We sell electronic toys through gift and toy shops, and we want a small dancing robot for children of six and over. It is a tabletop figure with a cube for a head, two legs and no arms. It walks, turns, dances and plays music. We expect to sell 60,000 a year.

Standing, it must fit our shelf box: at most 120 mm high, 100 mm wide and 75 mm deep. It should weigh no more than 220 g. It must be able to lean over, hold a pose on one foot, and make a move on every beat at 120 beats a minute. Use is indoors, on tables and smooth floors.

It runs on its own rechargeable 3.7 V supply for at least 1.6 hours of play. It charges through a micro-USB B socket with the lead that we already pack, and we would like a full charge in two hours. It obeys our existing infrared handset (940 nm) and plays music from a phone over Bluetooth. It should notice a hand within 300 mm of its face, feel a pat on the head, and show its mood by light.

Children will hold its legs while it moves, and that must not burn anything out. It has to pass EN 71 and EN 62115, and nobody should reach the battery without a tool.

We mould and assemble in house. We have regular suppliers for stampings, springs, turned parts, die castings, rubber, circuit boards, motors, batteries, printing and packaging.

---

**Standing on one foot**

The hard demand is the one-footed pose, because it sets the number of joints, the foot and the motors. A leg needs two motions. Rolling at the ankle puts the weight over one foot, and turning about the leg swings the free side forward. I could add a rolling hip, as in a human figure. But a small servo lying flat is 12.2 mm thick, and the robot as I lay it out is already 107.8 mm high. That makes 120.0 mm before the extra joint has any walls, so it loses. I keep four drives: two hips in the head, turning about upright axes, and one ankle in each foot. The head is the whole body.

Could the ankle servos also sit in the head and work the feet by rods? The hip's own shaft fills its axis, so the rods would have to pass beside it, and every hip swing would tilt the foot. Servos in the feet avoid that and keep the weight low.

The hips are 32 mm apart. With the centre of gravity taken at mid-head, 33 + 61.5/2 = 64 mm over the ankle axis, a lean of atan(16/64) = 14° brings it over that axis. I allow 35° with the foot's outer edge up and 30° down. At 35° the weight lies 64 sin 35° − 16 cos 35° = 24 mm outside the axis. The sole reaches 29.3 mm out, so it still stands. Inward the sole stops at 13 mm, which leaves 6 mm between the feet.

I size the torque at the mass limit of 220 g, or 2.16 N. A 26° pose puts the weight 14 mm out and asks 0.030 N m. The full 35° asks 0.051 N m. A 9 g plastic-geared servo stalls at 0.15 N m on 4.8 V, so about 0.10 N m on 3.2 V. I count a third of that, 0.033 N m, as steady. Poses up to 26° can therefore be held with the hip straight, or 24° with it turned 30°, and the full lean is only for passing through.

**Getting a foot into a closed leg**

The leg is a one-piece ABS fork, 15 mm wide, with 5.7 mm arms in front of and behind the foot. The foot's housing is 32.8 mm long in a gap of 33.6 mm. Its top corner swings at √(23.4² + 9²) = 25.1 mm from the axis, and the bridge is at 26 mm.

A fork in two halves would let the shaft and a rear pin be trapped, but it puts a seam through the bridge that carries the hip. I keep the fork whole and let the foot slide up into it. The ankle's spline ends 16.7 mm from the hip axis, just short of the arm's face at 16.8 mm. A separate hub then comes in from the front, slides onto the spline, keys into the arm and takes an M2 screw. It is acetal. At stall its 21 teeth see 100 N mm / 2.3 mm = 43 N, about 4 MPa if they share it.

At the rear, a 6.6 mm stub of the foot shell enters a slot in the other arm, and the rear cover's cap closes the bearing under it. The stub is hollow, 4.4 mm, because the servo's lead has to cross this joint and its three wires are 2.5 mm wide side by side. The lead climbs inside the rear arm and leaves through the bridge 13.5 mm behind the hip axis. It enters the head by a curved slot of 64°, so it swings with the leg.

The hip's spline goes straight into the fork's bridge, with a screw from below. The only bearing there is the servo's own bush. A second one would need height between leg and head, where I have 0.5 mm.

**Packing a 63.5 mm cube**

The hip servos stand shaft down. Their cases are 19.8 mm apart, which takes an 8 mm lithium cell on edge with foam and the walls of its well. From the middle outward, the servo ends at 22.1 mm, the chassis wall at 23.6 and the loudspeaker's rim at 28.9. A small gap and a 2 mm wall follow. That sets the width.

To notice a hand I weigh an infrared sensor against an ultrasonic one. Infrared shares its light with the handset and sees dark sleeves badly. The ultrasonic module's two 16 mm cans also make eyes. They stand 2 mm proud, so a one-piece hood lowered from above would hit them. The face is therefore its own panel, which goes on with the module already in it.

Below the seam the head is a white polycarbonate tray. It passes the light of eight LEDs as a mouth, and it carries the hip servos, the charging board and the chassis. The black ABS chassis holds the cell and the speakers, with the main board on top. A thin dome at the rear of the hood is the infrared window, and a touch pad sits under the crown.

**One cell, four servos**

A step-up converter to 4.8 V would give full torque. But a servo that stalls at 0.48 A on 3.2 V takes 0.72 A there, and four would draw 4 × 0.72 × 4.8/3.7 = 3.7 A from the cell. Its plug is rated at 3 A. Direct supply draws 1.9 A and gives enough torque, so the servos run on the cell. Only the logic has a converter, so that it rides through their starts.

The slide switch is rated at 0.5 A, so it works a MOSFET. For held legs, the controller cuts the servos' supply when it stays over 0.4 A for two seconds.

The charger is a switching one. A linear one at 0.28 A into a flat cell gives off (5 − 3.0) × 0.28 = 0.56 W, and 800/280 makes about three hours. Two hours would need at least 0.4 A and 0.8 W, in a closed head with the cell. At 0.5 A and 90% efficiency the switching charger gives off only 0.2 W. Its coil, 4 mm square and 2 mm high, stands on the charging board, and the cell is ordered for that current.

**Making and assembling it**

Each robot has 20 mouldings, or 1.2 million a year, so everything plastic is injection moulded. Walls are mostly 1.2 to 2 mm with 0.5 to 1° of draft. Slides free most hooks and form what faces sideways, such as the port, the speaker seats and the channels in the legs. The boards are FR4. Servos, range finder, speakers, cell, plugs and screws are bought.

The order follows the leads. Charging board and hip servos go into the tray, then the forks. Each foot follows, with its lead threaded by hand up through the open tray, then the rear cover and the hub. The loaded chassis, the face and the main board come next, and the cell is plugged in once they are wired. A servo goes on its nearest tooth, and the remaining error is trimmed electronically on a flat gauge. The front covers then hide the hub screws, and the hood snaps on. Two latches inside its roof catch the chassis, and a screw on each side, below and behind the ear, goes into a block beside the chassis' rear footing. For service the screws come out, and a hooked tool through the ear openings frees the latches.

**Against the brief**

- Size: met, at 107.8 high, 90.6 across the feet and 65.4 mm deep over the eyes, against 120, 100 and 75.
- Mass: 206 g as specified, against 220 g; to be confirmed by weighing with the boards populated.
- One-footed pose: the torque is met up to 24°, or 26° with the hip straight. Balance in motion is to be tested, as is the bare ABS soles' grip in walking and turning on smooth floors; if they slip, they need rubber pads.
- 120 beats a minute: the whole ankle travel, 65° at 360°/s, takes 0.18 s of a 0.5 s beat. To be tested under load.
- 1.6 hours: dancing stops with a twentieth of the 800 mAh left, which allows 475 mA on average. The average draw isn't worked out yet, and is to be tested with real dances.
- Charging: the micro-USB B socket is met. Two hours isn't shown yet: I count 85% of the charge at the full 0.5 A, which takes 0.85 × 800/500 = 1.4 hours, and the last 120 mAh at a fading current, 0.2 A on average, which takes 0.6. That leaves no margin. To be tested; if it runs over, cell and charger must take more current.
- Handset, phone, hand, pat and mood light: all provided for, though receiver, controller and LEDs aren't modelled yet. Ranges are to be tested.
- Held legs: the cut-off is provided, to be tested.
- EN 71 and EN 62115: not met yet, as the hip is too weak for the toy tests' 90 N (see below). The rest is to be tested. The cell is behind screws and latches that need a tool. I estimate 39 N for each latch, and that needs a pull test. Together they hold only 78 N, and toy tests pull with 90 N, perhaps at one ear, so a screw on each side takes that pull, though the heads show. If one screw had it all, the 1.9 mm of hood wall below it would see 90/(2 × 1.9 × 2) = 12 MPa, about half of what ABS bears in shear. The face has only tabs and hooks: they have to be worked out for 90 N, and may need a screw too.
- 60,000 a year: moulding suits it, but threading the ankle leads stays handwork. Cavities, cycle times and the hand time for 120,000 leads have to be worked out. Range finder, speakers and plugs need suppliers beyond the regular ones.

The weakest place is the hip. With a plastic shaft, a sideways push of 12 N at the sole gives 12 × 46.3 = 556 N mm on a section of 8 mm³, or 69 MPa, about the yield of acetal. The low head leaves no room for a second bearing, but children will hold these legs, and a snapped shaft leaves a sharp stump. So the hip servos have brass gears and shafts, at 4.4 g more each, and brass bears about three times that stress, or 36 N at the sole. The toy tests' 90 N, taken sideways there, would give 90 × 46.3/8 = 521 MPa, so the hip isn't strong enough yet. Before release the head must rise for a second bearing; the height limit leaves 12.2 mm. The forks' ABS sockets come next; they must be calculated for the same pull, and they need a push test. Also, one hip turning alone brings the feet together at about 15°, so the firmware turns both hips for the full 30°.

design.py (build123d, millimetres) builds the pieces and their assembly, and ends with product, the parts list, where each made piece names the folder of its shop programs. Its other words: bodies: what moves as one, the first standing still; joins: how the copies of a body hold; joints: a tree, each at 0 in the pose drawn; holds_by: the pair that keeps a setting, or hand, or load; cables: drawn only; order: each copy with the way it comes from, and how far; show: about six seconds of the product at work; yearly: how many are made in a year; spec: the ratings, loads, sizes and flows of such a product; drives: what moves each axis; balances: it walks, flies, swims or balances. Part 1 of 2:

FILE: design.py
"""Cube-head dancing biped: two hip servos in the head, one ankle servo in each foot."""

import functools
import math

from build123d import *


# ---------------------------------------------------------------- general
SIDES = (-1, 1)  # the robot's right and left
DRAFT = 0.5  # ribs, bosses and pockets
SKIN_DRAFT = 1
RIB = 1.2
PLAY = 0.1  # a side, between mouldings
FREE = 0.15  # a side in a bearing, and behind a barb
LEAD_IN = 0.3
BOARD_T = 1
BOSS_D, PILOT_D, PILOT_DEPTH, SCREW_HOLE = 4.4, 1.6, 5, 2.2  # 2 mm thread-forming screws
SMALL_BOSS_D, SMALL_PILOT = 3.8, 1.35  # 1.7 mm thread-forming screws
HEAD_ROOM_D = 4.4  # counterbore for a 2 mm pan head

# ---------------------------------------------------------------- skeleton and pose
HIP_X, HIP_Y = 16, 2  # hip axes from the middle of the head
LEG = 33  # ankle axis to the head's underside
ANKLE_Z = 13.3  # ankle axis over the floor
LEAN, TWIST, KICK = 26, 3, 27
HIP_RANGE, EDGE_UP, EDGE_DOWN = 30, 35, 30

# ---------------------------------------------------------------- 9 g servo
SERVO_L, SERVO_W, SERVO_AXIS = 22.8, 12.2, 6.1  # case; output from its nearer end
SERVO_UP, SERVO_DOWN = 6.8, 15.9  # case above and below the lugs' underside
SERVO_LUGS, SERVO_LUG_T, SERVO_PITCH, SERVO_HOLE = 32.3, 2.5, 27.8, 2
SERVO_COLLAR_D, SERVO_COLLAR_H, SERVO_BUMP_D, SERVO_BUMP_X = 11.6, 4, 5.6, 6.6
SERVO_LEAD_Z = 4 - SERVO_DOWN
SPLINE_D, SPLINE_ROOT, SPLINE_TEETH, SPLINE_H = 4.8, 4.4, 21, 3  # standard micro servo spline, 21 teeth
SPLINE_PLAY, SHAFT_SCREW_D, SHAFT_THREAD, SHAFT_WEB = 0.04, 2, 4.5, 2  # M2 x 6 through the web leaves 4 in the shaft
SERVO_MID = SERVO_AXIS - SERVO_L / 2
SERVO_LONG = SERVO_L - SERVO_AXIS
SERVO_TOP = SERVO_UP + SERVO_COLLAR_H
SERVO_TIP = SERVO_TOP + SPLINE_H

# ---------------------------------------------------------------- head; origin in the middle of its underside
HEAD_W, HEAD_H, BAND, WALL = 63.5, 61.5, 16.5, 2
CORNER_R, TOP_R, BOTTOM_R, CROWN_R = 11.5, 10, 9, 300
SEAM_Y, LIP_L = -20.5, 1.3  # between face panel and hood
INSIDE = HEAD_W / 2 - WALL
EYE_X, EYE_Z, EYE_BORE = 13.25, 31.7, 16.2
TAB_W, TAB_H, TAB_X, TAB_Y = 4.6, 4.5, 16, 13  # snap tabs of the base; the walls that they catch bow aside
BARB, BARB_Z, CATCH_DEPTH = 0.55, BAND + 2.8, 0.7
HOOD_SCREW, HOOD_BLOCK_YS = (12.6, 19.5), (10.6, 15.4)  # y and z of the screw on each side that takes a 90 N pull at the hood; the chassis' block for it
LUG_X, LUG_W, LUG_H = 6, 4, 1  # locating lugs on the front rim
CHIN_W, CHIN_T, CHIN_ZS = 7, 1.7, (BAND - 2, BAND + 2.5)  # the face panel's tongue behind that rim keeps it on its barbs
CHIN_RAMP = (0.7, 1.4)  # finds the rim while the barbs hold the panel 0.5 forward, and bows its middle in
PRY_SLIT = (3.4, 0.2)  # in the seam, over each front tab
HOOK_ZS, HOOK_W, HOOK_YS, HOOK_ROOT = (26, 47), 5, (-18.2, -16.2), -25  # face panel's hooks, and the hood's grooves for them at the rim
LEAD_R, LEAD_SLOT_W, LEAD_SLOT_ARC, LEAD_EDGE_R = 13.5, 4, 2 * HIP_RANGE + 4, 0.6  # an ankle's lead swings about the hip, clear of the slot's rounded edges
BLISTER_AT, BLISTER_R, BLISTER_WALL = (25, 56.2), 4.2, 0.9  # the infrared receiver's window, on the crown's rear edge; the hood's blue is a dye that passes 940 nm
# Two latches hang from the hood's roof and catch under lugs of the chassis, so the hood stays on when its walls are spread.
# They bear 39 N each, and only a hooked tool through the ears' windows frees them
LOCK_YS, LOCK_T, LOCK_BARB, LOCK_Z, LOCK_NOSE, LOCK_ROOT_Z = (-15.4, -10.6), 1.25, 0.85, 47, 1.5, 56
PORT, SWITCH_SLOT = (8.2, 3.4), (7, 4.8)  # micro-USB B opening; slot for the slider
EAR_Z, EAR_D, EAR_H, EAR_CAP_D, EAR_DOME = 34, 30, 2.8, 24.5, 0.9
EAR_RECESS, EAR_GAP = 0.5, 0.7  # the sound leaves by the gap under and round the ring
EAR_WEB, EAR_BORE, EAR_CAP_T = 1.4, 15, 1.4
PEG_D, PEG_PAD_D, RING_PEG_R, CAP_PEG_R = 2, 3.4, 12.5, 10
SOUND_D, SOUND_R, SOUND_SPOKE = 14, 9, 5.4  # a middle hole, and three windows from this radius out to the gap

# ---------------------------------------------------------------- chassis
CHASSIS_X, CHASSIS_Y, SKIRT_Z, CHASSIS_TOP, CHASSIS_WALL = 23.6, 16.2, 17, 44, 1.4
SERVO_PLAY, DECK_PLAY = 0.3, 0.4  # the hip servos are screwed to the base, and their pockets pass over them
DECK_Z = SERVO_TOP + SERVO_DOWN + DECK_PLAY
WELL_X, WELL_YS, WELL_FOOT = 5.85, (-14.65, 12.05), 2.6  # the cell's well, at its mouth
BAY_X, BAY_OUT = WELL_X + RIB, 22.3
CELL_SLOT = 3.4  # down the well's rear wall: the cell's lead is laid in and its plug stays outside
FOOTING_X, FOOTING_Y, FOOTING_D, FOOTING_ZS, FOOTING_SEAT, FOOTING_WEB = 25.5, 18, 6.8, (11.5, 21), 14.5, 8
SPIGOT = 1  # the base's posts enter the chassis' footings
SPEAKER_X, SEAT_D, SEAT_BORE, SEAT_VENT, SEAT_NOTCH = 28.9, 30.8, 26, 9, 3
MAIN_SCREWS = [(s * x, y) for s in SIDES for x, y in ((17, -12.9), (12.8, 12.9))]
FOOTINGS = [(s * FOOTING_X, t * FOOTING_Y) for s in SIDES for t in SIDES]

# ---------------------------------------------------------------- boards and bought electrics
MAIN_Z, MAIN_X, MAIN_YS, MAIN_TONGUE = 49, 21.8, (-19, 23), (5, 27.8)  # the tongue carries the infrared receiver under the blister
POWER_Z, POWER_X, POWER_YS, POWER_FRONT, POWER_REAR = 10.5, 20, (18.5, 28.3), (7, 14.6), (6, 29.6)  # tongues: half width, y
POWER_SCREWS = [(s * 17, 23.4) for s in SIDES]
MOUTH_Y, MOUTH_X, MOUTH_ZS = -25.8, 14, (5, 22.5)
MOUTH_SCREWS = [(s * 10.5, 19.3) for s in SIDES]
MOUTH_Z, MOUTH_DIAMOND = 10, (6.5, 3.6)  # the LEDs stand on a diamond
SONAR_L, SONAR_W, SONAR_T, SONAR_Y = 45, 20, 1.2, -21.6  # HC-SR04 module; y of its front
SONAR_HOLES, SONAR_HOLE = (41, 16.5), 1.8
CAN_D, CAN_H, CAN_MOUTH, CAN_WALL, CAN_RIM = 16, 12, 13.2, 0.5, 0.8
MESH_PITCH, MESH_WIRE, MESH_T, HORN_D = 0.9, 0.2, 0.2, 7
HEADER_PITCH, HEADER_WAYS, HEADER_H, HEADER_W, HEADER_PIN, HEADER_Y = 2.54, 4, 8.5, 2.5, 0.64, -17.4
HEADER_TAIL, HEADER_HOLE = 3, 1
SPEAKER_D, SPEAKER_H, SPEAKER_RIM, SPEAKER_GASKET = 28, 5, 2, 0.6
SPEAKER_TRAY, SPEAKER_FLOOR, SPEAKER_CUP, SPEAKER_VENT, SPEAKER_SHEET = 2.6, 22, 13.5, 2.2, 0.5
CELL_T, CELL_W, CELL_L, CELL_BOARD, CELL_AT = 8, 25, 41.5, 4.5, (0, -1.3, WELL_FOOT + RIB + 1.1)  # 802540, protection board down
# Foam on the cell, squeezed to 1.7 at its sides, 1.1 below and 2.6 above, where it covers the pouch's end and the main board has neither parts nor pins
SIDE_PAD, BOTTOM_PAD, TOP_PAD = (2.4, 20, 24), (6, 23, 1.5), (8, 24, 3.5)
SWITCH, SWITCH_LEVER, SWITCH_TRAVEL, SWITCH_Y = (11.6, 5.6, 5), (3, 3, 6.5), 3, 21.4
USB, USB_FRONT = (7.5, 5.6, 2.6), 30.4  # micro-USB B receptacle
COIL, COIL_AT = (4, 4, 2), (-10, 23.5)  # the switching charger's coil, on the power board
ZH, XH = (1.5, 3.7, 6), (2.5, 5.7, 7)  # JST sockets: pitch, thickness, length along the plug
PLUG_OUT, PLUG_IN, PLUG_GRIP, SOCKET_WALL = 1.6, 4, 0.02, 0.45
ANKLE_SOCKET_X, HIP_SOCKET_X, SPEAKER_SOCKET_Y = 16.5, 9.4, 13.8
HARNESS_Y, CELL_SOCKET = 17, (10, 23)
FLAT_WAYS, FLAT_PITCH, FLAT_END, FLAT_IN = 6, 0.5, (3.5, 6, 0.3), 3.5  # flat cable; its stiffened end, and how far that goes in
FLAT_SOCKET, FLAT_SLOT_Z = (6.2, 5.6, 2), 0.9  # Hirose FH12
FLAT_CABLE_Z, FLAT_CABLE_Y, FLAT_CABLE_RISE = 20.9, -8, 4.2  # the sockets' mouths on the mouth board and the main board; between them it arches over the header's tails
WIRE_D, CELL_WIRE_D, COAX_D = 0.8, 1.1, 1.13
TOUCH_PAD, TOUCH_Y, TOUCH_SOCKET = (25, 15, 0.3), -4, (16.5, 6)  # stuck under the crown, at the end of the hood's black lead
COAX_BASE, COAX_POST, COAX_CAP, COAX_ARM = (2.6, 2.6, 0.35), (2, 1.25), (2.8, 2.4), 3.4  # U.FL socket and plug: diameters and heights

# ---------------------------------------------------------------- leg; origin on the ankle axis
LEG_W, FORK_OUT, FORK_IN, LEG_TOP, BRIDGE_Z = 15, 22.5, 16.8, LEG - 0.5, 26
SHOULDER_R, CROTCH_R, LEG_EDGE_R = 8, 3, 0.6
COVER_W, COVER_D, COVER_TOP, COVER_SEAT, CHANNEL_FLOOR = 12, 13, 27.5, 21, 18.6
PIN_D, PIN_GRIP, PIN_L, PIN_BOSS, PIN_X, PIN_ZS = 1.5, 0.08, 2, 3.4, 3.8, (8.8, 22.5)  # the pins crush the flats of hexagon holes
PASSAGE_W, PASSAGE_Z = 4.2, 21  # from the channel into the bridge; the lead's plug goes through on edge
LATCH_X, LATCH_W, LATCH_T, LATCH_BARB, LATCH_NOSE = 3.6, 2.2, 1.05, 0.45, 1.2  # two hooks of a cover catch in the bridge's window
LATCH_ROOM_Z = COVER_TOP - 1.9
POCKET_X, POCKET_Y, WINDOW_YS, BRIDGE_FLOOR, HIP_BOSS_D = 5.3, 7.5, (9, 16.3), 1.6, 8
HUB_D, HUB_FLANGE_D, HUB_KEY_W, HUB_KEY_L, HUB_KEY_R = 8.4, 12.6, 2, 2, 4.9
HUB_FLOAT = 0.7  # under the cover: a pushed foot meets the fork before its hub meets the cover
STUB_D, STUB_BORE, STUB_END, STUB_SLIT = 6.6, 4.4, 18.9, 1.2  # the lead is laid in by the slit
LEAD_NOTCH = 4.2  # in the rear arm's tip, under the cover: the lead has 2.1 behind the stub as the foot slides in

# ---------------------------------------------------------------- foot; origin on the floor under the ankle axis, +x outward
FOOT_XS, FOOT_YS, TOE_R, HEEL_R = (-13, 29.3), (-31.5, 24.5), 8, 6
SOLE_H, SOLE_T, FLANGE_TOP, FOOT_WALL, FLANGE_EDGE_R = 3, 1.5, 5.3, 1.4, 1.2
HOUSING_XS, HOUSING_Y, HOUSING_TOP, HOUSING_FRONT_R, HOUSING_REAR_R = (-12.6, 23.4), 16.4, 22.3, 7, 3.5
DISH_XS, DISH_Y, DISH_Z, DISH_R, DISH_SLOPE = (-8.6, 19.4), -10, 20.6, 7, 30
SHAFT_SLOT, HEEL_WINDOW = 9, (10, 3.8)  # the lead's plug goes through the window
ANKLE_SERVO_Y = -2.9  # underside of the servo's lugs
ROOF_Z, CRADLE_Z = ANKLE_Z + SERVO_W / 2 + PLAY, ANKLE_Z - SERVO_W / 2
CRADLE_XS, CRADLE_YS = (-3, 13), (-9, 12)
SOLE_RIM, CLIP_YS, CLIP_W, CLIP_T, CLIP_BARB, CLIP_LOW = 2.3, (-17, 11.5), 4, 1.4, 0.6, 0.25
CLIP_FACE = RIB + FREE + CLIP_T  # from the foot's edge
CLIP_TIP = CLIP_FACE + CLIP_BARB
# Each clip catches under a ledge on a spring bar of the sole. The bar is rooted at both ends and bears 50 N
BAR_FACE, BAR_T, BAR_L, BAR_ROOT, BAR_SLIT, LEDGE_Z = CLIP_TIP + FREE, 1.2, 18, 1.5, 1, 1.3


# ================================================================ sketches
def slope(height, angle=DRAFT):
    """What a wall of that height loses to its draft."""
    return height * math.tan(math.radians(angle))


def about(middle, size):
    return middle - size / 2, middle + size / 2


def level(z, down=False):
    return Plane((0, 0, z), (1, 0, 0), (0, 0, -1 if down else 1))


def upright(y, back=False):
    """The XZ plane at y, facing the front or the back."""
    return Plane((0, y, 0), (1, 0, 0), (0, 1 if back else -1, 0))


def flip(plane):
    return -1 if plane.y_dir.Y + plane.y_dir.Z < 0 else 1


def area(plane, us, vs, r=0, r_far=None):
    """A rectangle between two x and two y (or z); r rounds its near corners and r_far the others."""
    with BuildSketch() as sketch:
        with Locations((sum(us) / 2, flip(plane) * sum(vs) / 2)):
            Rectangle(abs(us[1] - us[0]), abs(vs[1] - vs[0]))
        for v, radius in zip(vs, (r, r if r_far is None else r_far)):
            if radius:
                fillet([c for c in sketch.vertices() if abs(c.Y - flip(plane) * v) < 1e-6], radius)
    return sketch.sketch.moved(plane.location)


def discs(plane, d, places):
    with BuildSketch() as sketch:
        with Locations(*[(u, flip(plane) * v) for u, v in places]):
            Circle(d / 2)
    return sketch.sketch.moved(plane.location)


def pilots(plane, places, depth, d=PILOT_D):
    """Holes for thread-forming screws, with their lead-in."""
    with BuildPart() as holes:
        extrude(discs(plane, d, places), depth, taper=DRAFT)
        extrude(discs(plane, d + 2 * LEAD_IN, places), 1.5 * LEAD_IN, taper=45)
    return holes.part


def spline(plane, play=0):
    with BuildSketch(plane) as sketch:
        step = 360 / SPLINE_TEETH
        tooth = ((SPLINE_ROOT, -0.35), (SPLINE_D, -0.15), (SPLINE_D, 0.15), (SPLINE_ROOT, 0.35))
        Polygon(*[Vector(d / 2 + play, 0).rotate(Axis.Z, step * (k + part)) for k in range(SPLINE_TEETH) for d, part in tooth], align=None)
    return sketch.sketch


def grown(span, by):
    return span[0] - by, span[1] + by


def sided(side, span):
    return side * span[0], side * span[1]


# ================================================================ head shell
def wall_at(z):
    """Half the width inside the hood at that height."""
    return INSIDE - slope(z - BAND, SKIN_DRAFT)


@functools.cache
def crown(inset):
    """The head above the seam, as a solid, inset from its skin."""
    with BuildPart() as body:
        with BuildSketch(level(BAND)):
            RectangleRounded(HEAD_W - 2 * inset, HEAD_W - 2 * inset, CORNER_R - inset)
        extrude(amount=HEAD_H, taper=SKIN_DRAFT)
        with Locations((0, 0, HEAD_H - CROWN_R)):
            Sphere(CROWN_R - inset, rotation=(90, 0, 0), mode=Mode.INTERSECT)
        fillet(body.faces().filter_by(GeomType.SPHERE).edges(), TOP_R - inset)
    return body.part


@functools.cache
def bowl(inset):
    """The head below the seam, as a solid, inset from its skin."""
    with BuildPart() as body:
        with BuildSketch(level(BAND, down=True)):
            RectangleRounded(HEAD_W - 2 * inset, HEAD_W - 2 * inset, CORNER_R - inset)
        extrude(amount=BAND - inset, taper=SKIN_DRAFT)
        fillet(body.faces().sort_by(Axis.Z)[0].edges(), BOTTOM_R - inset)
    return body.part


def ahead(body, y):
    with BuildPart() as front:
        add(body)
        split(bisect_by=upright(y))
    return front.part


def ear_plane(side, y=0, z=EAR_Z):
    tilt = math.radians(SKIN_DRAFT)
    return Plane((side * (wall_at(z) + WALL), y, z), (-side * math.sin(tilt), 0, math.cos(tilt)), (side * math.cos(tilt), 0, math.sin(tilt)))


# A tab: the turn about z that brings the rear wall to its own, its x on that wall, and its barb.
FACE_TABS = [(180, s * TAB_X, BARB) for s in SIDES]
REAR_TABS = [(0, s * TAB_X, BARB) for s in SIDES]
SIDE_TABS = [(s * 90 % 360, -s * TAB_Y, BARB) for s in SIDES]
TABS = FACE_TABS + REAR_TABS + SIDE_TABS
CATCH_ZS = (BARB_Z - FREE, BAND + TAB_H + 0.3)


def catch(turn, x, barb):
    """The pocket in a wall that takes a tab's barb."""
    with BuildPart() as pocket:
        extrude(area(level(CATCH_ZS[0]), about(x, TAB_W + 4 * PLAY), (INSIDE - 1, INSIDE + barb - PLAY / 2)), CATCH_ZS[1] - CATCH_ZS[0])
    return pocket.part.rotate(Axis.Z, turn)


def side_catch(side):
    """The pocket of a front side tab runs out to the hood's open front."""
    length = -TAB_Y + TAB_W / 2 + 2 * PLAY - SEAM_Y + 1
    with BuildPart() as pocket:
        extrude(area(upright(SEAM_Y - 1, back=True), sided(side, (INSIDE - 3, INSIDE + CATCH_DEPTH)), grown(CATCH_ZS, slope(length))), length, taper=DRAFT)
    return pocket.part


def tab(turn, x, barb):
    """A rib up the base's wall that ends above the rim in a barb."""
    outer, top = INSIDE - PLAY, BAND + TAB_H
    with BuildPart() as snap:
        extrude(area(level(1), about(x, TAB_W + 0.3), (outer - RIB - 0.1, INSIDE + 1)), top - 1, taper=DRAFT)
        add(bowl(WALL / 2), mode=Mode.INTERSECT)
        with BuildSketch(Plane.YZ.offset(x)):
            Polygon((outer - RIB + 0.05, BAND), (outer, BAND), (outer, BARB_Z), (outer + barb, BARB_Z), (outer + barb, BARB_Z + 0.4),
                    (outer - 0.2, top), (outer - RIB + 0.1, top), align=None)
        extrude(amount=TAB_W / 2, both=True)
    return snap.part.rotate(Axis.Z, turn)


def hook_groove(side):
    """Runs up the hood's side wall; the face panel's hooks slide in it."""
    top = HOOK_ZS[1] + HOOK_W / 2 + 0.5
    with BuildPart() as groove:
        extrude(area(level(BAND), sided(side, (INSIDE - 2, INSIDE + CATCH_DEPTH)), HOOK_YS), top - BAND, taper=DRAFT)
    return groove.part


def blister(r, skirt=0):
    """A ball on the crown's rear edge; the skirt draws it out downward."""
    with BuildPart() as ball:
        with BuildSketch(Plane.XZ):
            with BuildLine():
                rim = Vector(r, 0).rotate(Axis.Z, 2 * SKIN_DRAFT)
                RadiusArc((0, r), (rim.X, rim.Y), r)
                Polyline((rim.X, rim.Y), (rim.X + slope(skirt, 2 * SKIN_DRAFT), -skirt), (0, -skirt), (0, r))
            make_face()
        revolve(axis=Axis.Z)
    return Pos(0, *BLISTER_AT) * Rot(0, 0, -90) * ball.part


LOCK_POST_X = CHASSIS_X - slope(CHASSIS_TOP - SKIRT_Z)
LOCK_X = LOCK_POST_X + LOCK_BARB + FREE  # a latch's inner face


def lock_notch(side):
    """Over a latch's barb, and on out through the hood's open front."""
    rear = LOCK_YS[1] + 0.5
    with BuildPart() as notch:
        extrude(area(upright(rear), sided(side, (LOCK_X - 2, LOCK_X)), (LOCK_Z - FREE, LOCK_ROOT_Z)), rear - SEAM_Y + 1, taper=-DRAFT)
    return notch.part


def hood_lock(side):
    tip, barb = LOCK_Z - FREE - LOCK_NOSE, LOCK_X - LOCK_BARB
    with BuildPart() as latch:
        extrude(area(level(tip), sided(side, (barb, LOCK_X + LOCK_T)), LOCK_YS), HEAD_H - tip, taper=-DRAFT)
        add(crown(WALL / 2), mode=Mode.INTERSECT)
        chamfer(latch.edges().filter_by(Axis.Y).group_by(Axis.Z)[0].sort_by(Axis.X)[0 if side > 0 else -1], LOCK_BARB + LEAD_IN)
        add(lock_notch(side), mode=Mode.SUBTRACT)
    return latch.part


def make_hood():
    with BuildPart() as hood:
        add(crown(0))
        split(bisect_by=upright(SEAM_Y, back=True))
        add(blister(BLISTER_R, 1))
        add([crown(WALL), blister(BLISTER_R - BLISTER_WALL, HEAD_H - MAIN_Z)], mode=Mode.SUBTRACT)
        add([hood_lock(side) for side in SIDES])
        add(ahead(crown(WALL / 2), SEAM_Y + LIP_L + PLAY), mode=Mode.SUBTRACT)  # rebate for the face panel's lip
        add([catch(*place) for place in REAR_TABS], mode=Mode.SUBTRACT)
        add([cut(side) for side in SIDES for cut in (side_catch, hook_groove)], mode=Mode.SUBTRACT)
        for side in SIDES:
            with BuildSketch(ear_plane(side).offset(-EAR_RECESS)):
                Circle(EAR_D / 2 + EAR_GAP)
            extrude(amount=1, mode=Mode.SUBTRACT)
            with BuildSketch(ear_plane(side)) as windows:
                Circle(EAR_D / 2 + EAR_GAP - PLAY)
                Circle(SOUND_R, mode=Mode.SUBTRACT)
                with PolarLocations(RING_PEG_R, 3):
                    Rectangle(EAR_D / 2, SOUND_SPOKE, mode=Mode.SUBTRACT)
                fillet(windows.vertices(), 0.8)
                Circle(SOUND_D / 2)
                with PolarLocations(RING_PEG_R, 3):
                    Circle(PEG_D / 2 + PLAY)
            extrude(amount=-WALL - 1, mode=Mode.SUBTRACT)
            with BuildSketch(ear_plane(side, *HOOD_SCREW).offset(1)):
                Circle(SCREW_HOLE / 2)
            extrude(amount=-WALL - 2, mode=Mode.SUBTRACT)
    return hood.part


SONAR_POSTS = [(s * SONAR_HOLES[0] / 2, EYE_Z + t * SONAR_HOLES[1] / 2) for s in SIDES for t in SIDES]
SONAR_SCREWS = [SONAR_POSTS[0], SONAR_POSTS[3]]


def make_face_panel():
    root = -INSIDE - 0.3
    hollow = Pos(0, -PLAY, 0) * crown(WALL + PLAY)  # sides and top are thicker by the lip's play
    with BuildPart() as face:
        add(ahead(crown(0), SEAM_Y))
        add(hollow, mode=Mode.SUBTRACT)
        inner_half = ahead(crown(WALL / 2 + PLAY), SEAM_Y) - hollow
        extrude(inner_half.faces().filter_by(Plane.XZ).sort_by(Axis.Y)[-1], LIP_L, dir=(0, 1, 0))  # lip under the hood
        for side in SIDES:
            for z in HOOK_ZS:
                outer = wall_at(z) - PLAY
                extrude(area(upright(HOOK_ROOT, back=True), sided(side, (outer - RIB, outer + 0.6)), about(z, HOOK_W)), SEAM_Y + LIP_L - HOOK_ROOT, taper=DRAFT)
                near, far = grown(HOOK_YS, -slope(z + HOOK_W / 2 - BAND) - FREE)
                with BuildSketch(level(z)):
                    arm = [(outer - RIB + 0.1, SEAM_Y), (outer, SEAM_Y), (outer, near), (outer + BARB, near), (outer + BARB, far), (outer - RIB + 0.15, far)]
                    Polygon(*[(side * x, y) for x, y in arm][::side], align=None)
                extrude(amount=HOOK_W / 2 - PLAY, both=True)
        extrude(area(upright(root, back=True), about(0, CHIN_W), (BAND, CHIN_ZS[1])), RIB)
        with BuildSketch(Plane.YZ):
            front, (low, high) = FREE - INSIDE, CHIN_ZS
            Polygon((front, high), (front, low + CHIN_RAMP[1]), (front + CHIN_RAMP[0], low), (front + CHIN_T, low), (front + CHIN_T, high), align=None)
        extrude(amount=CHIN_W / 2, both=True)
        extrude(discs(upright(root, back=True), SMALL_BOSS_D + 0.2, SONAR_POSTS), SONAR_Y - root, taper=DRAFT)
        add(pilots(upright(SONAR_Y), SONAR_POSTS, SONAR_Y + INSIDE - 0.5, SMALL_PILOT), mode=Mode.SUBTRACT)
        extrude(discs(upright(root, back=True), BOSS_D, MOUTH_SCREWS), MOUTH_Y - root, taper=DRAFT)
        add(pilots(upright(MOUTH_Y), MOUTH_SCREWS, PILOT_DEPTH - 0.4), mode=Mode.SUBTRACT)
        extrude(discs(upright(-INSIDE + 1), EYE_BORE, [(s * EYE_X, EYE_Z) for s in SIDES]), WALL + 2, mode=Mode.SUBTRACT)
        add([catch(*place) for place in FACE_TABS], mode=Mode.SUBTRACT)
        for side in SIDES:
            extrude(area(level(BAND), about(side * LUG_X, LUG_W + 2 * PLAY), (-INSIDE - WALL / 2, -INSIDE + 1)), LUG_H + PLAY, mode=Mode.SUBTRACT)
            extrude(area(level(BAND), about(side * TAB_X, PRY_SLIT[0]), (-HEAD_W / 2, -INSIDE + 1)), PRY_SLIT[1], mode=Mode.SUBTRACT)
    return face.part


USB_Z = POWER_Z + BOARD_T + USB[2] / 2
LUG_Z, LUG_SCREW_L = SERVO_TOP - SERVO_LUG_T, 7
LUG_SCREWS = [(s * HIP_X, HIP_Y + SERVO_MID + t * SERVO_PITCH / 2) for s in SIDES for t in SIDES]  # through the hip servos' lugs


def port_sketch(y):
    return area(upright(y), about(0, PORT[0]), about(USB_Z, PORT[1]), 1.2)


def make_base():
    with BuildPart() as base:
        add(bowl(0))
        add(bowl(WALL), mode=Mode.SUBTRACT)
        with BuildSketch():
            with Locations(*[(side * HIP_X, HIP_Y) for side in SIDES]):
                SlotArc(Edge.make_circle(LEAD_R, start_angle=90 - LEAD_SLOT_ARC / 2, end_angle=90 + LEAD_SLOT_ARC / 2), LEAD_SLOT_W)
        extrude(amount=2 * WALL, mode=Mode.SUBTRACT)
        fillet(base.edges(Select.LAST).filter_by(Axis.Z, reverse=True), LEAD_EDGE_R)
        add([tab(*place) for place in TABS])
        for side in SIDES:
            x = side * HIP_X
            extrude(area(level(BAND), about(side * LUG_X, LUG_W), (-INSIDE - WALL / 2 + PLAY / 2, -INSIDE)), LUG_H)
            keyhole = [(SERVO_COLLAR_D, HIP_Y), (SERVO_BUMP_D, HIP_Y - SERVO_BUMP_X)]
            for d, y in keyhole:
                extrude(discs(level(WALL, down=True), d + 4 * PLAY, [(x, y)]), WALL, taper=2, mode=Mode.SUBTRACT)
            extrude(discs(level(WALL, down=True), SERVO_COLLAR_D + 4 * PLAY + 2 * LEAD_IN, [(x, HIP_Y)]), 2 * LEAD_IN, taper=45, mode=Mode.SUBTRACT)
        for x, y in LUG_SCREWS:  # each lug lies on a boss and its rib
            extrude(area(level(WALL), about(x, SERVO_W - 3), about(y, RIB)), LUG_Z - WALL, taper=DRAFT)
        extrude(discs(level(WALL), SMALL_BOSS_D, LUG_SCREWS), LUG_Z - WALL, taper=DRAFT)
        add(pilots(level(LUG_Z, down=True), LUG_SCREWS, LUG_SCREW_L - SERVO_LUG_T + 1, SMALL_PILOT + PLAY), mode=Mode.SUBTRACT)
        for places, top, d in ((FOOTINGS, FOOTING_ZS[0] + SPIGOT, BOSS_D + 0.2), (POWER_SCREWS, POWER_Z, BOSS_D)):
            extrude(discs(level(WALL), d, places), top - WALL, taper=DRAFT)
            add(pilots(level(top, down=True), places, top - 2 * WALL), mode=Mode.SUBTRACT)
        extrude(area(level(0), about(0, SWITCH_SLOT[0]), about(SWITCH_Y, SWITCH_SLOT[1]), 0.5), WALL + 1, mode=Mode.SUBTRACT)
        extrude(port_sketch(HEAD_W / 2), WALL + 0.5, mode=Mode.SUBTRACT)
    return base.part


def make_ear_ring():
    under, rim, seat = PLAY, EAR_D / 2, EAR_CAP_D / 2 + PLAY
    with BuildPart() as ring:
        with BuildSketch(Plane.XZ):
            with BuildLine():
                Polyline((seat + 0.4, EAR_H), (seat, EAR_H), (seat, EAR_WEB), (EAR_BORE / 2, EAR_WEB), (EAR_BORE / 2, under), (rim, under))
                RadiusArc((rim, under), (seat + 0.4, EAR_H), -3.5)
            make_face()
        revolve(axis=Axis.Z)
        for d, depth in ((PEG_PAD_D, EAR_RECESS), (PEG_D, WALL)):
            with BuildSketch(level(under)):
                with PolarLocations(RING_PEG_R, 3):
                    Circle(d / 2)
            extrude(amount=-under - depth)
        chamfer(ring.edges().group_by(Axis.Z)[0], LEAD_IN)
        with PolarLocations(CAP_PEG_R, 3, start_angle=60):
            Hole(PEG_D / 2 + PLAY)
    return ring.part


def make_ear_cap():
    rim, top = EAR_CAP_D / 2, EAR_H + EAR_DOME
    dome = (rim**2 + EAR_DOME**2) / (2 * EAR_DOME)
    with BuildPart() as cap:
        with BuildSketch(Plane.XZ):
            with BuildLine():
                RadiusArc((0, top), (rim, EAR_H), dome)
                Polyline((rim, EAR_H), (rim, EAR_WEB), (CAP_PEG_R - PEG_D / 2 - 0.5, EAR_WEB), (EAR_BORE / 2, EAR_WEB + 0.5), (0, top - EAR_CAP_T), (0, top))
            make_face()
        revolve(axis=Axis.Z)
        with BuildSketch(level(EAR_WEB)):
            with PolarLocations(CAP_PEG_R, 3, start_angle=60):
                Circle(PEG_D / 2)
        extrude(amount=PLAY - EAR_WEB)
        chamfer(cap.edges().group_by(Axis.Z)[0], LEAD_IN)
    return cap.part


# ================================================================ chassis
SERVO_FRONT, SERVO_OUTER = HIP_Y - SERVO_LONG - SERVO_PLAY, HIP_X + SERVO_W / 2 + SERVO_PLAY


def servo_room(side):
    """Under the deck, open below and to the rear."""
    lean = slope(DECK_Z - SKIRT_Z)
    with BuildPart() as room:
        extrude(area(level(SKIRT_Z), sided(side, grown((BAY_X, SERVO_OUTER), lean)), (SERVO_FRONT - lean, CHASSIS_Y + 2 * lean)), DECK_Z - SKIRT_Z, taper=DRAFT)
        mouth = sided(side, (BAY_X + 1, SERVO_OUTER + lean + LEAD_IN)), (SERVO_FRONT - lean - LEAD_IN, FOOTING_Y - FOOTING_WEB - 1)
        extrude(area(level(SKIRT_Z), *mouth), 2 * LEAD_IN, taper=45)
    return room.part


def boss_cores():
    """Lighten the board's bosses from below."""
    with BuildPart() as cores:
        extrude(discs(level(DECK_Z), SCREW_HOLE + 0.2, MAIN_SCREWS), MAIN_Z - PILOT_DEPTH - CHASSIS_WALL - DECK_Z, taper=DRAFT)
    return cores.part


def cell_well():
    with BuildPart() as well:
        extrude(area(level(CHASSIS_TOP, down=True), (-WELL_X, WELL_X), WELL_YS, 0.6), CHASSIS_TOP - WELL_FOOT - RIB, taper=DRAFT)
        extrude(area(level(CHASSIS_TOP, down=True), about(0, CELL_SLOT), (0, CHASSIS_Y)), CHASSIS_TOP - WELL_FOOT - RIB, taper=DRAFT)
    return well.part


def footing_bores():
    with BuildPart() as bores:
        extrude(discs(level(FOOTING_ZS[1], down=True), HEAD_ROOM_D - 0.1, FOOTINGS), FOOTING_ZS[1] - FOOTING_SEAT, taper=DRAFT)
    return bores.part


def seat_plane(side, x):
    return Plane((side * x, 0, EAR_Z), (0, 1, 0), (side, 0, 0))


def make_chassis():
    bay_floor, bay_top, bay_y = DECK_Z + CHASSIS_WALL, EAR_Z + SEAT_D / 2, CHASSIS_Y - CHASSIS_WALL
    well_rear = WELL_YS[1] + CHASSIS_WALL
    with BuildPart() as chassis:
        with BuildSketch(level(SKIRT_Z)):
            RectangleRounded(2 * CHASSIS_X, 2 * CHASSIS_Y, 0.8)
            with Locations((0, well_rear)):  # duct for the harness
                Rectangle(2 * (BAY_X - CHASSIS_WALL - 0.2), CHASSIS_Y, align=(Align.CENTER, Align.MIN), mode=Mode.SUBTRACT)
        extrude(amount=CHASSIS_TOP - SKIRT_Z, taper=DRAFT)
        extrude(area(level(SKIRT_Z, down=True), about(0, 2 * BAY_X - 0.3), (0.2 - CHASSIS_Y, well_rear - 0.2), 1.5), SKIRT_Z - WELL_FOOT, taper=DRAFT)
        for side in SIDES:
            with BuildSketch(seat_plane(side, BAY_OUT - LEAD_IN)):
                Circle(SEAT_D / 2)
            extrude(amount=SPEAKER_X - BAY_OUT + LEAD_IN, taper=SKIN_DRAFT)
            for depth, d in ((SPEAKER_GASKET + SPEAKER_SHEET, SPEAKER_D + 2 * PLAY), (SPEAKER_X - CHASSIS_X, SEAT_BORE)):
                with BuildSketch(seat_plane(-side, -SPEAKER_X)):
                    Circle(d / 2)
                extrude(amount=depth, taper=SKIN_DRAFT, mode=Mode.SUBTRACT)
            with BuildSketch(seat_plane(-side, -SPEAKER_X)):  # the speaker's leads leave to the rear
                with Locations((SEAT_BORE / 2 + 1, 0)):
                    Rectangle(2 * SEAT_NOTCH - 1, SEAT_NOTCH)
            extrude(amount=SPEAKER_X - CHASSIS_X, taper=SKIN_DRAFT, mode=Mode.SUBTRACT)
            with BuildSketch(seat_plane(side, CHASSIS_X)):
                Circle(SEAT_VENT / 2)
            extrude(amount=-2 * CHASSIS_WALL, mode=Mode.SUBTRACT)
            for end in SIDES:  # footings, each on a web from the side wall
                for top, down in zip(FOOTING_ZS, (True, False)):
                    plane = level(SKIRT_Z, down)
                    extrude(discs(plane, FOOTING_D, [(side * FOOTING_X, end * FOOTING_Y)]), abs(top - SKIRT_Z), taper=DRAFT)
                    extrude(area(plane, sided(side, (SERVO_OUTER + 0.2, FOOTING_X)), sided(end, (FOOTING_Y - FOOTING_D / 2 - 0.1, FOOTING_Y))), abs(top - SKIRT_Z), taper=DRAFT)
                extrude(area(level(SKIRT_Z, down=True), sided(side, (SERVO_OUTER + 0.2, CHASSIS_X)), sided(end, (FOOTING_Y - FOOTING_WEB, FOOTING_Y))), SKIRT_Z - FOOTING_ZS[0], taper=DRAFT)
            for top, down in zip((FOOTING_ZS[0], HOOD_SCREW[1] + BOSS_D / 2), (True, False)):  # a block beside the rear footing, for the hood's screw
                extrude(area(level(SKIRT_Z, down), sided(side, (SERVO_OUTER + 0.2, INSIDE - FREE)), HOOD_BLOCK_YS), abs(top - SKIRT_Z), taper=DRAFT)
            core = sided(side, (CHASSIS_X + 0.4, INSIDE - FREE - RIB - 0.1)), grown(HOOD_BLOCK_YS, -RIB - 0.1)
            extrude(area(level(FOOTING_ZS[0]), *core), SKIRT_Z - FOOTING_ZS[0], taper=DRAFT, mode=Mode.SUBTRACT)
            add(pilots(-ear_plane(side, *HOOD_SCREW).offset(-WALL), [(0, 0)], PILOT_DEPTH + 1.3), mode=Mode.SUBTRACT)
            add(servo_room(side), mode=Mode.SUBTRACT)
            extrude(area(level(bay_top, down=True), sided(side, (BAY_X - 0.1, BAY_OUT)), (-bay_y, bay_y), 0.8), bay_top - bay_floor, taper=DRAFT, mode=Mode.SUBTRACT)
            boss_x, boss_y = MAIN_SCREWS[2]  # the lug for the hood's latch, on a post that a rib ties to the board's boss
            lug_top = LOCK_Z + LOCK_NOSE
            extrude(area(level(CHASSIS_TOP), sided(side, (BAY_OUT, LOCK_POST_X)), LOCK_YS), lug_top - CHASSIS_TOP, taper=DRAFT)
            extrude(area(level(bay_floor), sided(side, (boss_x + PILOT_D, BAY_OUT + 0.6)), about(boss_y, RIB + 0.1)), lug_top - bay_floor, taper=DRAFT)
            with BuildSketch(upright(sum(LOCK_YS) / 2)):
                lug = [(LOCK_POST_X - 0.2, LOCK_Z), (LOCK_POST_X + LOCK_BARB, LOCK_Z), (LOCK_POST_X + LOCK_BARB, LOCK_Z + 0.3), (LOCK_POST_X - 0.2, lug_top)]
                Polygon(*[(side * x, z) for x, z in lug][::side], align=None)
            extrude(amount=(LOCK_YS[1] - LOCK_YS[0]) / 2 - PLAY, both=True)
        extrude(discs(level(bay_floor), BOSS_D + 0.4, MAIN_SCREWS), MAIN_Z - bay_floor, taper=DRAFT)
        add(pilots(level(MAIN_Z, down=True), MAIN_SCREWS, PILOT_DEPTH), mode=Mode.SUBTRACT)
        add([boss_cores(), cell_well(), footing_bores()], mode=Mode.SUBTRACT)
        extrude(discs(level(FOOTING_ZS[0]), BOSS_D + 0.3, FOOTINGS), SPIGOT, taper=5, mode=Mode.SUBTRACT)
        extrude(discs(level(FOOTING_ZS[0]), SCREW_HOLE, FOOTINGS), FOOTING_SEAT - FOOTING_ZS[0], mode=Mode.SUBTRACT)
    return chassis.part


# ================================================================ leg
PINS = [(s * PIN_X, z) for s in SIDES for z in PIN_ZS]
SPLINE_END = SERVO_TIP - ANKLE_SERVO_Y  # ahead of the hip axis


@functools.cache
def leg_skin():
    heel = Vector(LEG_W / 2, 0).rotate(Axis.Z, DRAFT)
    top = heel.X - slope(LEG_TOP - heel.Y)
    with BuildPart() as skin:
        with BuildSketch(Plane.XZ):
            with BuildLine():
                Polyline((heel.X, heel.Y), (top, LEG_TOP), (-top, LEG_TOP), (-heel.X, heel.Y))
                ThreePointArc((-heel.X, heel.Y), (0, -LEG_W / 2), (heel.X, heel.Y))
            make_face()
        extrude(amount=FORK_OUT, both=True)
        fillet(skin.edges().filter_by(Axis.X).group_by(Axis.Z)[-1], SHOULDER_R)
        fillet(skin.edges().filter_by(Axis.Y).group_by(Axis.Z)[-1], LEG_EDGE_R)
    return skin.part


def fork_gap():
    low = -LEG_W / 2 - 1
    with BuildPart() as gap:
        with BuildSketch(Plane.YZ) as profile:
            wide, narrow = FORK_IN - slope(low), FORK_IN - slope(BRIDGE_Z)
            Polygon((-wide, low), (wide, low), (narrow, BRIDGE_Z), (-narrow, BRIDGE_Z), align=None)
            fillet(profile.vertices().group_by(Axis.Y)[-1], CROTCH_R)
        extrude(amount=LEG_W, both=True)
    return gap.part


def cover_outline(y, inset=0):
    with BuildSketch(upright(y, back=True)) as outline:
        Circle(COVER_D / 2 - inset)
        with Locations((0, -(COVER_TOP - inset) / 2)):
            RectangleRounded(COVER_W - 2 * inset, COVER_TOP - inset, 0.6 - inset)
    return outline.sketch


@functools.cache
def channel():
    """The hollow of the front arm, with its ribs and pin bosses, and the passage into the bridge."""
    rib_h = COVER_SEAT - CHANNEL_FLOOR
    floor = upright(-CHANNEL_FLOOR)
    with BuildPart() as hollow:
        extrude(cover_outline(-FORK_OUT), FORK_OUT - CHANNEL_FLOOR, taper=DRAFT)
        for side in SIDES:
            extrude(area(floor, about(side * PIN_X, 1), (PIN_ZS[0], LATCH_ROOM_Z)), rib_h, mode=Mode.SUBTRACT)
            for z in PIN_ZS:
                extrude(area(floor, sided(side, (PIN_X, COVER_W / 2 + 1)), about(z, PIN_BOSS - 1)), rib_h, mode=Mode.SUBTRACT)
        extrude(discs(floor, PIN_BOSS, PINS), rib_h, mode=Mode.SUBTRACT)
        with BuildSketch(upright(-COVER_SEAT)):
            with Locations(*PINS):
                RegularPolygon((PIN_D - PIN_GRIP) / 2, 6, major_radius=False)
        extrude(amount=-PIN_L - 0.3)
        for wide, low in ((PASSAGE_W, PASSAGE_Z), (2 * (LATCH_X + FREE) + LATCH_W, LATCH_ROOM_Z)):
            extrude(area(upright(-CHANNEL_FLOOR, back=True), about(0, wide), (low, COVER_TOP - PLAY / 2)), CHANNEL_FLOOR - WINDOW_YS[1] + 0.5)
    return hollow.part


def stub_slot():
    """The foot's stub slides up this slot of the rear arm, into its bearing; the lead follows it through the notch."""
    d = STUB_D + 2 * FREE
    with BuildPart() as slot:
        with BuildSketch(upright(STUB_END + 2 * PLAY)):
            Circle(d / 2)
            Polygon((-d / 2, 0), (-d / 2 - LEAD_IN, -LEG_W), (d / 2 + LEAD_IN, -LEG_W), (d / 2, 0), align=None)
        extrude(amount=STUB_END - FORK_IN + 1)
        extrude(area(level(-LEG_W), about(0, LEAD_NOTCH), (STUB_END, COVER_SEAT)), LEG_W - d / 2)
    return slot.part


def hip_screw_room():
    with BuildPart() as room:
        extrude(discs(level(BRIDGE_Z), HEAD_ROOM_D, [(0, 0)]), LEG - SPLINE_H - SHAFT_WEB - BRIDGE_Z)
    return room.part


def make_leg_fork():
    floor = BRIDGE_Z + BRIDGE_FLOOR
    with BuildPart() as fork:
        add(leg_skin())
        add(fork_gap(), mode=Mode.SUBTRACT)
        add([channel(), channel().rotate(Axis.Z, 180)], mode=Mode.SUBTRACT)
        extrude(discs(upright(-CHANNEL_FLOOR, back=True), HUB_D + 2 * PLAY, [(0, 0)]), CHANNEL_FLOOR - FORK_IN + 0.2, mode=Mode.SUBTRACT)
        for side in SIDES:
            extrude(area(upright(-CHANNEL_FLOOR), sided(side, (HUB_KEY_R, COVER_D / 2 + 0.2)), about(0, HUB_KEY_W)), HUB_KEY_L)  # keys for the hub
            tip = fork.edges().filter_by(Axis.X).filter_by_position(Axis.Y, *about(-CHANNEL_FLOOR - HUB_KEY_L, PLAY))
            chamfer(tip.filter_by(lambda edge: side * edge.center().X > 0), LEAD_IN)
            extrude(area(level(LEG_TOP, down=True), (-POCKET_X, POCKET_X), sided(side, WINDOW_YS), 0.5), LEG_TOP - BRIDGE_Z + CROTCH_R, taper=DRAFT, mode=Mode.SUBTRACT)
        add(stub_slot(), mode=Mode.SUBTRACT)
        extrude(area(level(LEG_TOP, down=True), (-POCKET_X, POCKET_X), (-POCKET_Y, POCKET_Y), 0.5), LEG_TOP - floor, taper=DRAFT, mode=Mode.SUBTRACT)
        extrude(discs(level(floor), HIP_BOSS_D, [(0, 0)]), LEG_TOP - floor, taper=DRAFT)
        for xs, ys in ((about(0, 2 * POCKET_X + 1), about(0, RIB)), (about(0, RIB), about(0, 2 * POCKET_Y + 1))):
            extrude(area(level(floor), xs, ys), LEG_TOP - floor - 0.5, taper=DRAFT)
        extrude(spline(Plane((0, 0, LEG_TOP), (0, 1, 0), (0, 0, -1)), SPLINE_PLAY), LEG_TOP - LEG + SPLINE_H, mode=Mode.SUBTRACT)
        extrude(discs(level(LEG_TOP, down=True), SPLINE_D + 2 * LEAD_IN, [(0, 0)]), 2 * LEAD_IN, taper=45, mode=Mode.SUBTRACT)
        extrude(discs(level(BRIDGE_Z), SCREW_HOLE, [(0, 0)]), LEG_TOP - BRIDGE_Z, mode=Mode.SUBTRACT)
        add(hip_screw_room(), mode=Mode.SUBTRACT)
    return fork.part


LATCH_Y = WINDOW_YS[1] - slope(LEG_TOP - COVER_TOP) - FREE  # the face of a cover's barbs


def make_front_cover():
    with BuildPart() as cover:
        extrude(cover_outline(-FORK_OUT - 1, PLAY), FORK_OUT + 1 - COVER_SEAT)
        add(leg_skin(), mode=Mode.INTERSECT)
        extrude(discs(upright(-COVER_SEAT, back=True), PIN_D, PINS), PIN_L)
        chamfer(cover.edges().group_by(Axis.Y)[-1], 0.2)
        top, tip = COVER_TOP - PLAY, LATCH_NOSE - LATCH_Y
        for side in SIDES:
            with BuildSketch(Plane.YZ.offset(side * LATCH_X)):
                Polygon((-COVER_SEAT, top - LATCH_T - 0.05), (tip, top - LATCH_T), (tip, top - PLAY), (LEAD_IN - LATCH_Y, top + LATCH_BARB),
                        (-LATCH_Y, top + LATCH_BARB), (-LATCH_Y, top), (-COVER_SEAT, top), align=None)
            extrude(amount=LATCH_W / 2, both=True)
    return cover.part


def make_rear_cover():
    """The front cover, with a cap that closes the bearing under the foot's stub. Two ribs prop it on the arm's tip, beside the lead's notch."""
    bore, wide, seat = STUB_D / 2 + FREE, STUB_D - 0.4, upright(-COVER_SEAT, back=True)
    with BuildPart() as cover:
        add(make_front_cover())
        with BuildSketch(seat):
            Circle(COVER_D / 2 - FREE)
            Rectangle(wide, COVER_D, align=(Align.CENTER, Align.MIN), mode=Mode.INTERSECT)
            Circle(bore, mode=Mode.SUBTRACT)
        extrude(amount=COVER_SEAT - FORK_IN - 2 * PLAY, taper=DRAFT)
        with BuildSketch(seat):
            Rectangle(LEAD_NOTCH, COVER_D, align=(Align.CENTER, Align.MIN))
            Circle(bore + RIB, mode=Mode.SUBTRACT)
        extrude(amount=COVER_SEAT - FORK_IN, mode=Mode.SUBTRACT)
    return cover.part


HUB_SHOULDER, HUB_TOP = CHANNEL_FLOOR - SPLINE_END, COVER_SEAT - SPLINE_END - HUB_FLOAT


def make_ankle_hub():
    """Along z, from the end of the servo's spline."""
    nose = LEAD_IN - SPLINE_H
    with BuildPart() as hub:
        with BuildSketch(Plane.XZ):
            tip = HUB_D / 2 - slope(HUB_SHOULDER - nose)
            Polygon((0, nose), (tip - LEAD_IN, nose), (tip, nose + LEAD_IN), (HUB_D / 2, HUB_SHOULDER), (0, HUB_SHOULDER), align=None)
        revolve(axis=Axis.Z)
        with BuildSketch(level(HUB_SHOULDER)):
            Circle(HUB_FLANGE_D / 2)
            with PolarLocations(HUB_KEY_R - PLAY, 2):
                Rectangle(HUB_D, HUB_KEY_W + PLAY, align=(Align.MIN, Align.CENTER), mode=Mode.SUBTRACT)
        extrude(amount=HUB_TOP - HUB_SHOULDER)
        extrude(spline(Plane.XY, SPLINE_PLAY), nose, mode=Mode.SUBTRACT)
        extrude(discs(level(nose), SPLINE_D + 2 * LEAD_IN, [(0, 0)]), 2 * LEAD_IN, taper=45, mode=Mode.SUBTRACT)
        with Locations((0, 0, HUB_TOP)):
            CounterBoreHole(SCREW_HOLE / 2, HEAD_ROOM_D / 2, HUB_TOP - SHAFT_WEB)
    return hub.part


# ================================================================ foot
PLATE_Z = FLANGE_TOP - FOOT_WALL
CLIPS = [(edge, inward, y) for edge, inward in zip(FOOT_XS, (1, -1)) for y in CLIP_YS]


def foot_outline(plane, inset=0):
    return area(plane, grown(FOOT_XS, -inset), grown(FOOT_YS, -inset), TOE_R - inset, HEEL_R - inset)


def housing_outline(plane, inset=0):
    return area(plane, grown(HOUSING_XS, -inset), (inset - HOUSING_Y, HOUSING_Y - inset), HOUSING_FRONT_R - inset, HOUSING_REAR_R - inset)


def shaft_slot():
    with BuildPart() as slot:
        with BuildSketch(upright(-FORK_IN, back=True)):
            with Locations((0, -ANKLE_Z)):
                Circle(SHAFT_SLOT / 2)
                Polygon((-SHAFT_SLOT / 2, 0), (SHAFT_SLOT / 2, 0), (SHAFT_SLOT / 2 + PLAY, ANKLE_Z - PLATE_Z), (-SHAFT_SLOT / 2 - PLAY, ANKLE_Z - PLATE_Z), align=None)
        extrude(amount=FORK_IN - HOUSING_Y + FOOT_WALL + 1)
    return slot.part


def heel_window(z):
    return area(level(z), about(0, HEEL_WINDOW[0]), (HOUSING_Y, HOUSING_Y + HEEL_WINDOW[1]))


def stub_bore():
    with BuildPart() as bore:
        extrude(discs(upright(STUB_END), STUB_BORE, [(0, ANKLE_Z)]), STUB_END - HOUSING_Y + FOOT_WALL + 0.5, taper=DRAFT)
    return bore.part


def stub_slit():
    with BuildPart() as slit:
        extrude(area(level(PLATE_Z), about(0, STUB_SLIT), (HOUSING_Y - FOOT_WALL - 1, STUB_END + 1)), ANKLE_Z - PLATE_Z - STUB_BORE / 4)
    return slit.part

def housing_room():
    """The servo's pocket: it follows the dish in the top, and ribs make a slot for each lug."""
    lug = (ANKLE_SERVO_Y - SERVO_LUG_T - PLAY / 2, ANKLE_SERVO_Y + PLAY / 2)
    inner, outer = (HOUSING_XS[0], -SERVO_AXIS - PLAY), (SERVO_LONG + PLAY, HOUSING_XS[1])
    ribs = [(xs, ys) for xs in (inner, outer) for ys in ((lug[0] - FOOT_WALL, lug[0]), (lug[1], lug[1] + FOOT_WALL))]
    ribs.append(((outer[0], outer[0] + FOOT_WALL), (lug[1], HOUSING_Y)))
    roof = HOUSING_TOP - FOOT_WALL
    with BuildPart() as room:
        extrude(housing_outline(level(PLATE_Z), FOOT_WALL - 0.05), roof - PLATE_Z, taper=SKIN_DRAFT)
        extrude(area(level(roof, down=True), grown(DISH_XS, 0.6), (DISH_Y - 0.6, 2 * HOUSING_Y), DISH_R + 0.6), roof - ROOF_Z, taper=DISH_SLOPE, mode=Mode.SUBTRACT)
        for xs, ys in ribs:
            extrude(area(level(roof, down=True), xs, ys), roof - CRADLE_Z, taper=DRAFT, mode=Mode.SUBTRACT)
        corner = (FOOT_XS[0], FOOT_XS[0] + CLIP_TIP + 2 * PLAY), (CLIP_YS[1] - CLIP_W / 2 - 2 * PLAY, HOUSING_Y)  # carries the inner heel clip
        extrude(area(level(roof, down=True), *corner), roof - PLATE_Z, taper=DRAFT, mode=Mode.SUBTRACT)
    return room.part


@functools.cache
def make_left_foot_shell():
    with BuildPart() as shell:
        extrude(housing_outline(level(FLANGE_TOP)), HOUSING_TOP - FLANGE_TOP, taper=SKIN_DRAFT)
        extrude(area(level(HOUSING_TOP, down=True), DISH_XS, (DISH_Y, 2 * HOUSING_Y), DISH_R), HOUSING_TOP - DISH_Z, taper=DISH_SLOPE, mode=Mode.SUBTRACT)
        fillet(shell.edges().group_by(Axis.Z)[-1], 0.7)
        with BuildPart() as flange:
            extrude(foot_outline(level(SOLE_H)), FLANGE_TOP - SOLE_H, taper=SKIN_DRAFT)
            fillet(flange.edges().group_by(Axis.Z)[-1], FLANGE_EDGE_R)
        extrude(housing_outline(level(FLANGE_TOP, down=True)), FLANGE_TOP - SOLE_H)
        extrude(discs(upright(HOUSING_Y - 1, back=True), STUB_D, [(0, ANKLE_Z)]), STUB_END - HOUSING_Y + 1)
        chamfer(shell.edges().filter_by(GeomType.CIRCLE).filter_by(lambda e: abs(e.arc_center.Y - STUB_END) < 1e-6 and e.arc_center.Z > FLANGE_TOP), 0.2)
        extrude(foot_outline(level(SOLE_H), RIB), PLATE_Z - SOLE_H, mode=Mode.SUBTRACT)
        add(housing_room(), mode=Mode.SUBTRACT)
        add([shaft_slot(), stub_bore(), stub_slit()], mode=Mode.SUBTRACT)
        extrude(heel_window(PLATE_Z), FOOT_WALL, mode=Mode.SUBTRACT)
        for edge, inward, y in CLIPS:
            back, catch_z = CLIP_FACE - CLIP_T, LEDGE_Z - FREE
            with BuildSketch(upright(y)):
                clip = [(RIB / 2, PLATE_Z), (RIB / 2, SOLE_H), (back, SOLE_H), (back + 0.05, CLIP_LOW), (CLIP_FACE, CLIP_LOW), (CLIP_TIP, catch_z - 0.2), (CLIP_TIP, catch_z),
                        (CLIP_FACE, catch_z), (CLIP_FACE, SOLE_H), (CLIP_TIP, SOLE_H), (CLIP_TIP, PLATE_Z)]
                Polygon(*[(edge + inward * u, z) for u, z in clip][::inward], align=None)
            extrude(amount=CLIP_W / 2, both=True)
    return shell.part


def make_right_foot_shell():
    with BuildPart() as shell:
        add(make_left_foot_shell())
        mirror(about=Plane.YZ, mode=Mode.REPLACE)
    return shell.part


def bar_area(z, clip, across, length, r=0):
    """Across from the foot's edge, and along it about the clip's middle."""
    edge, inward, y = clip
    return area(level(z), [edge + inward * u for u in across], about(y, length), r)


def clip_windows(height):
    """Through the sole: a slit on each side of a spring bar, and the room for its clip."""
    with BuildPart() as windows:
        for clip in CLIPS:
            for across in ((SOLE_RIM, BAR_FACE), (BAR_FACE + BAR_T, BAR_FACE + BAR_T + BAR_SLIT)):
                extrude(bar_area(0, clip, across, BAR_L, 0.4), height)
            extrude(bar_area(0, clip, (RIB, BAR_FACE), CLIP_W + 4 * FREE), height)
    return windows.part


@functools.cache
def make_left_sole():
    tongue_y, tongue_top = (PLAY - HOUSING_Y, FOOT_WALL - HOUSING_Y), ANKLE_Z - 2.5
    with BuildPart() as sole:
        extrude(foot_outline(level(SOLE_H, down=True)), SOLE_H, taper=SKIN_DRAFT)
        fillet(sole.edges().group_by(Axis.Z)[0], 0.6)
        extrude(foot_outline(level(SOLE_H), RIB + PLAY), PLATE_Z - SOLE_H - PLAY)  # lip inside the shell's rim
        extrude(foot_outline(level(SOLE_T), SOLE_RIM), SOLE_H, mode=Mode.SUBTRACT)
        for x in CRADLE_XS:  # the servo lies on these ribs
            extrude(area(level(SOLE_T), about(x, RIB), CRADLE_YS), CRADLE_Z - SOLE_T, taper=DRAFT)
            extrude(area(level(SOLE_T), about(x, RIB - 0.2), grown(FOOT_YS, -SOLE_RIM + 0.5)), PLATE_Z - SOLE_T - PLAY)
        extrude(area(level(SOLE_T), CRADLE_XS, about(sum(CRADLE_YS) / 2, RIB)), CRADLE_Z - SOLE_T, taper=DRAFT)
        extrude(area(level(SOLE_T), about(0, SHAFT_SLOT), tongue_y), tongue_top - SOLE_T, taper=DRAFT)  # closes the shaft's slot
        extrude(discs(upright(-HOUSING_Y, back=True), SHAFT_SLOT, [(0, ANKLE_Z)]), 2 * FOOT_WALL, mode=Mode.SUBTRACT)
        with BuildPart():  # the bars and their roots stand as high as the lip
            for clip in CLIPS:
                extrude(bar_area(SOLE_T, clip, (RIB, BAR_FACE + BAR_T), BAR_L + 2 * BAR_ROOT), PLATE_Z - PLAY - SOLE_T)
            extrude(foot_outline(level(0), RIB + PLAY), PLATE_Z, mode=Mode.INTERSECT)
        add(clip_windows(PLATE_Z), mode=Mode.SUBTRACT)
        for edge, inward, y in CLIPS:
            with BuildSketch(upright(y)):
                ledge = [(BAR_FACE, LEDGE_Z), (BAR_FACE, SOLE_H - FREE), (CLIP_FACE + FREE, LEDGE_Z + 0.5), (CLIP_FACE + FREE, LEDGE_Z)]
                Polygon(*[(edge + inward * u, z) for u, z in ledge][::inward], align=None)
            extrude(amount=CLIP_W / 2, both=True)
    return sole.part


def make_right_sole():
    with BuildPart() as sole:
        add(make_left_sole())
        mirror(about=Plane.YZ, mode=Mode.REPLACE)
    return sole.part


# ================================================================ bare boards, underside at z = 0
MAIN_AT = Location((0, 0, MAIN_Z))
POWER_AT = Location((0, 0, POWER_Z))
MOUTH_AT = upright(MOUTH_Y + BOARD_T).location  # its top faces the white band


def make_main_board():
    with BuildPart() as board:
        with BuildSketch() as outline:
            add(area(Plane.XY, (-MAIN_X, MAIN_X), MAIN_YS))
            add(area(Plane.XY, about(0, 2 * MAIN_TONGUE[0]), (MAIN_YS[1], MAIN_TONGUE[1])))
            fillet(outline.vertices(), 1)
        extrude(amount=BOARD_T)
        with Locations(*MAIN_SCREWS):
            Hole(SCREW_HOLE / 2)
        with Locations(*[(x, HEADER_Y) for x in header_pins()]):
            Hole(HEADER_HOLE / 2)
    return board.part


def power_board_corners():
    (front_x, front_y), (rear_x, rear_y) = POWER_FRONT, POWER_REAR
    half = [(front_x, front_y), (front_x, POWER_YS[0]), (POWER_X, POWER_YS[0]), (POWER_X, POWER_YS[1]), (rear_x, POWER_YS[1]), (rear_x, rear_y)]
    return half + [(-x, y) for x, y in half[::-1]]


def make_power_board():
    with BuildPart() as board:
        with BuildSketch() as outline:
            Polygon(*power_board_corners(), align=None)
            fillet(outline.vertices(), 0.6)
        extrude(amount=BOARD_T)
        with Locations(*POWER_SCREWS):
            Hole(SCREW_HOLE / 2)
    return board.part


def make_mouth_board():
    with BuildPart() as board:
        extrude(area(Plane.XY, (-MOUTH_X, MOUTH_X), MOUTH_ZS, 1.5), BOARD_T)
        with Locations(*MOUTH_SCREWS):
            Hole(SCREW_HOLE / 2)
    return board.part


# ================================================================ bought parts
ON_FLOOR = (Align.CENTER, Align.CENTER, Align.MIN)
HANGING = (Align.CENTER, Align.CENTER, Align.MAX)
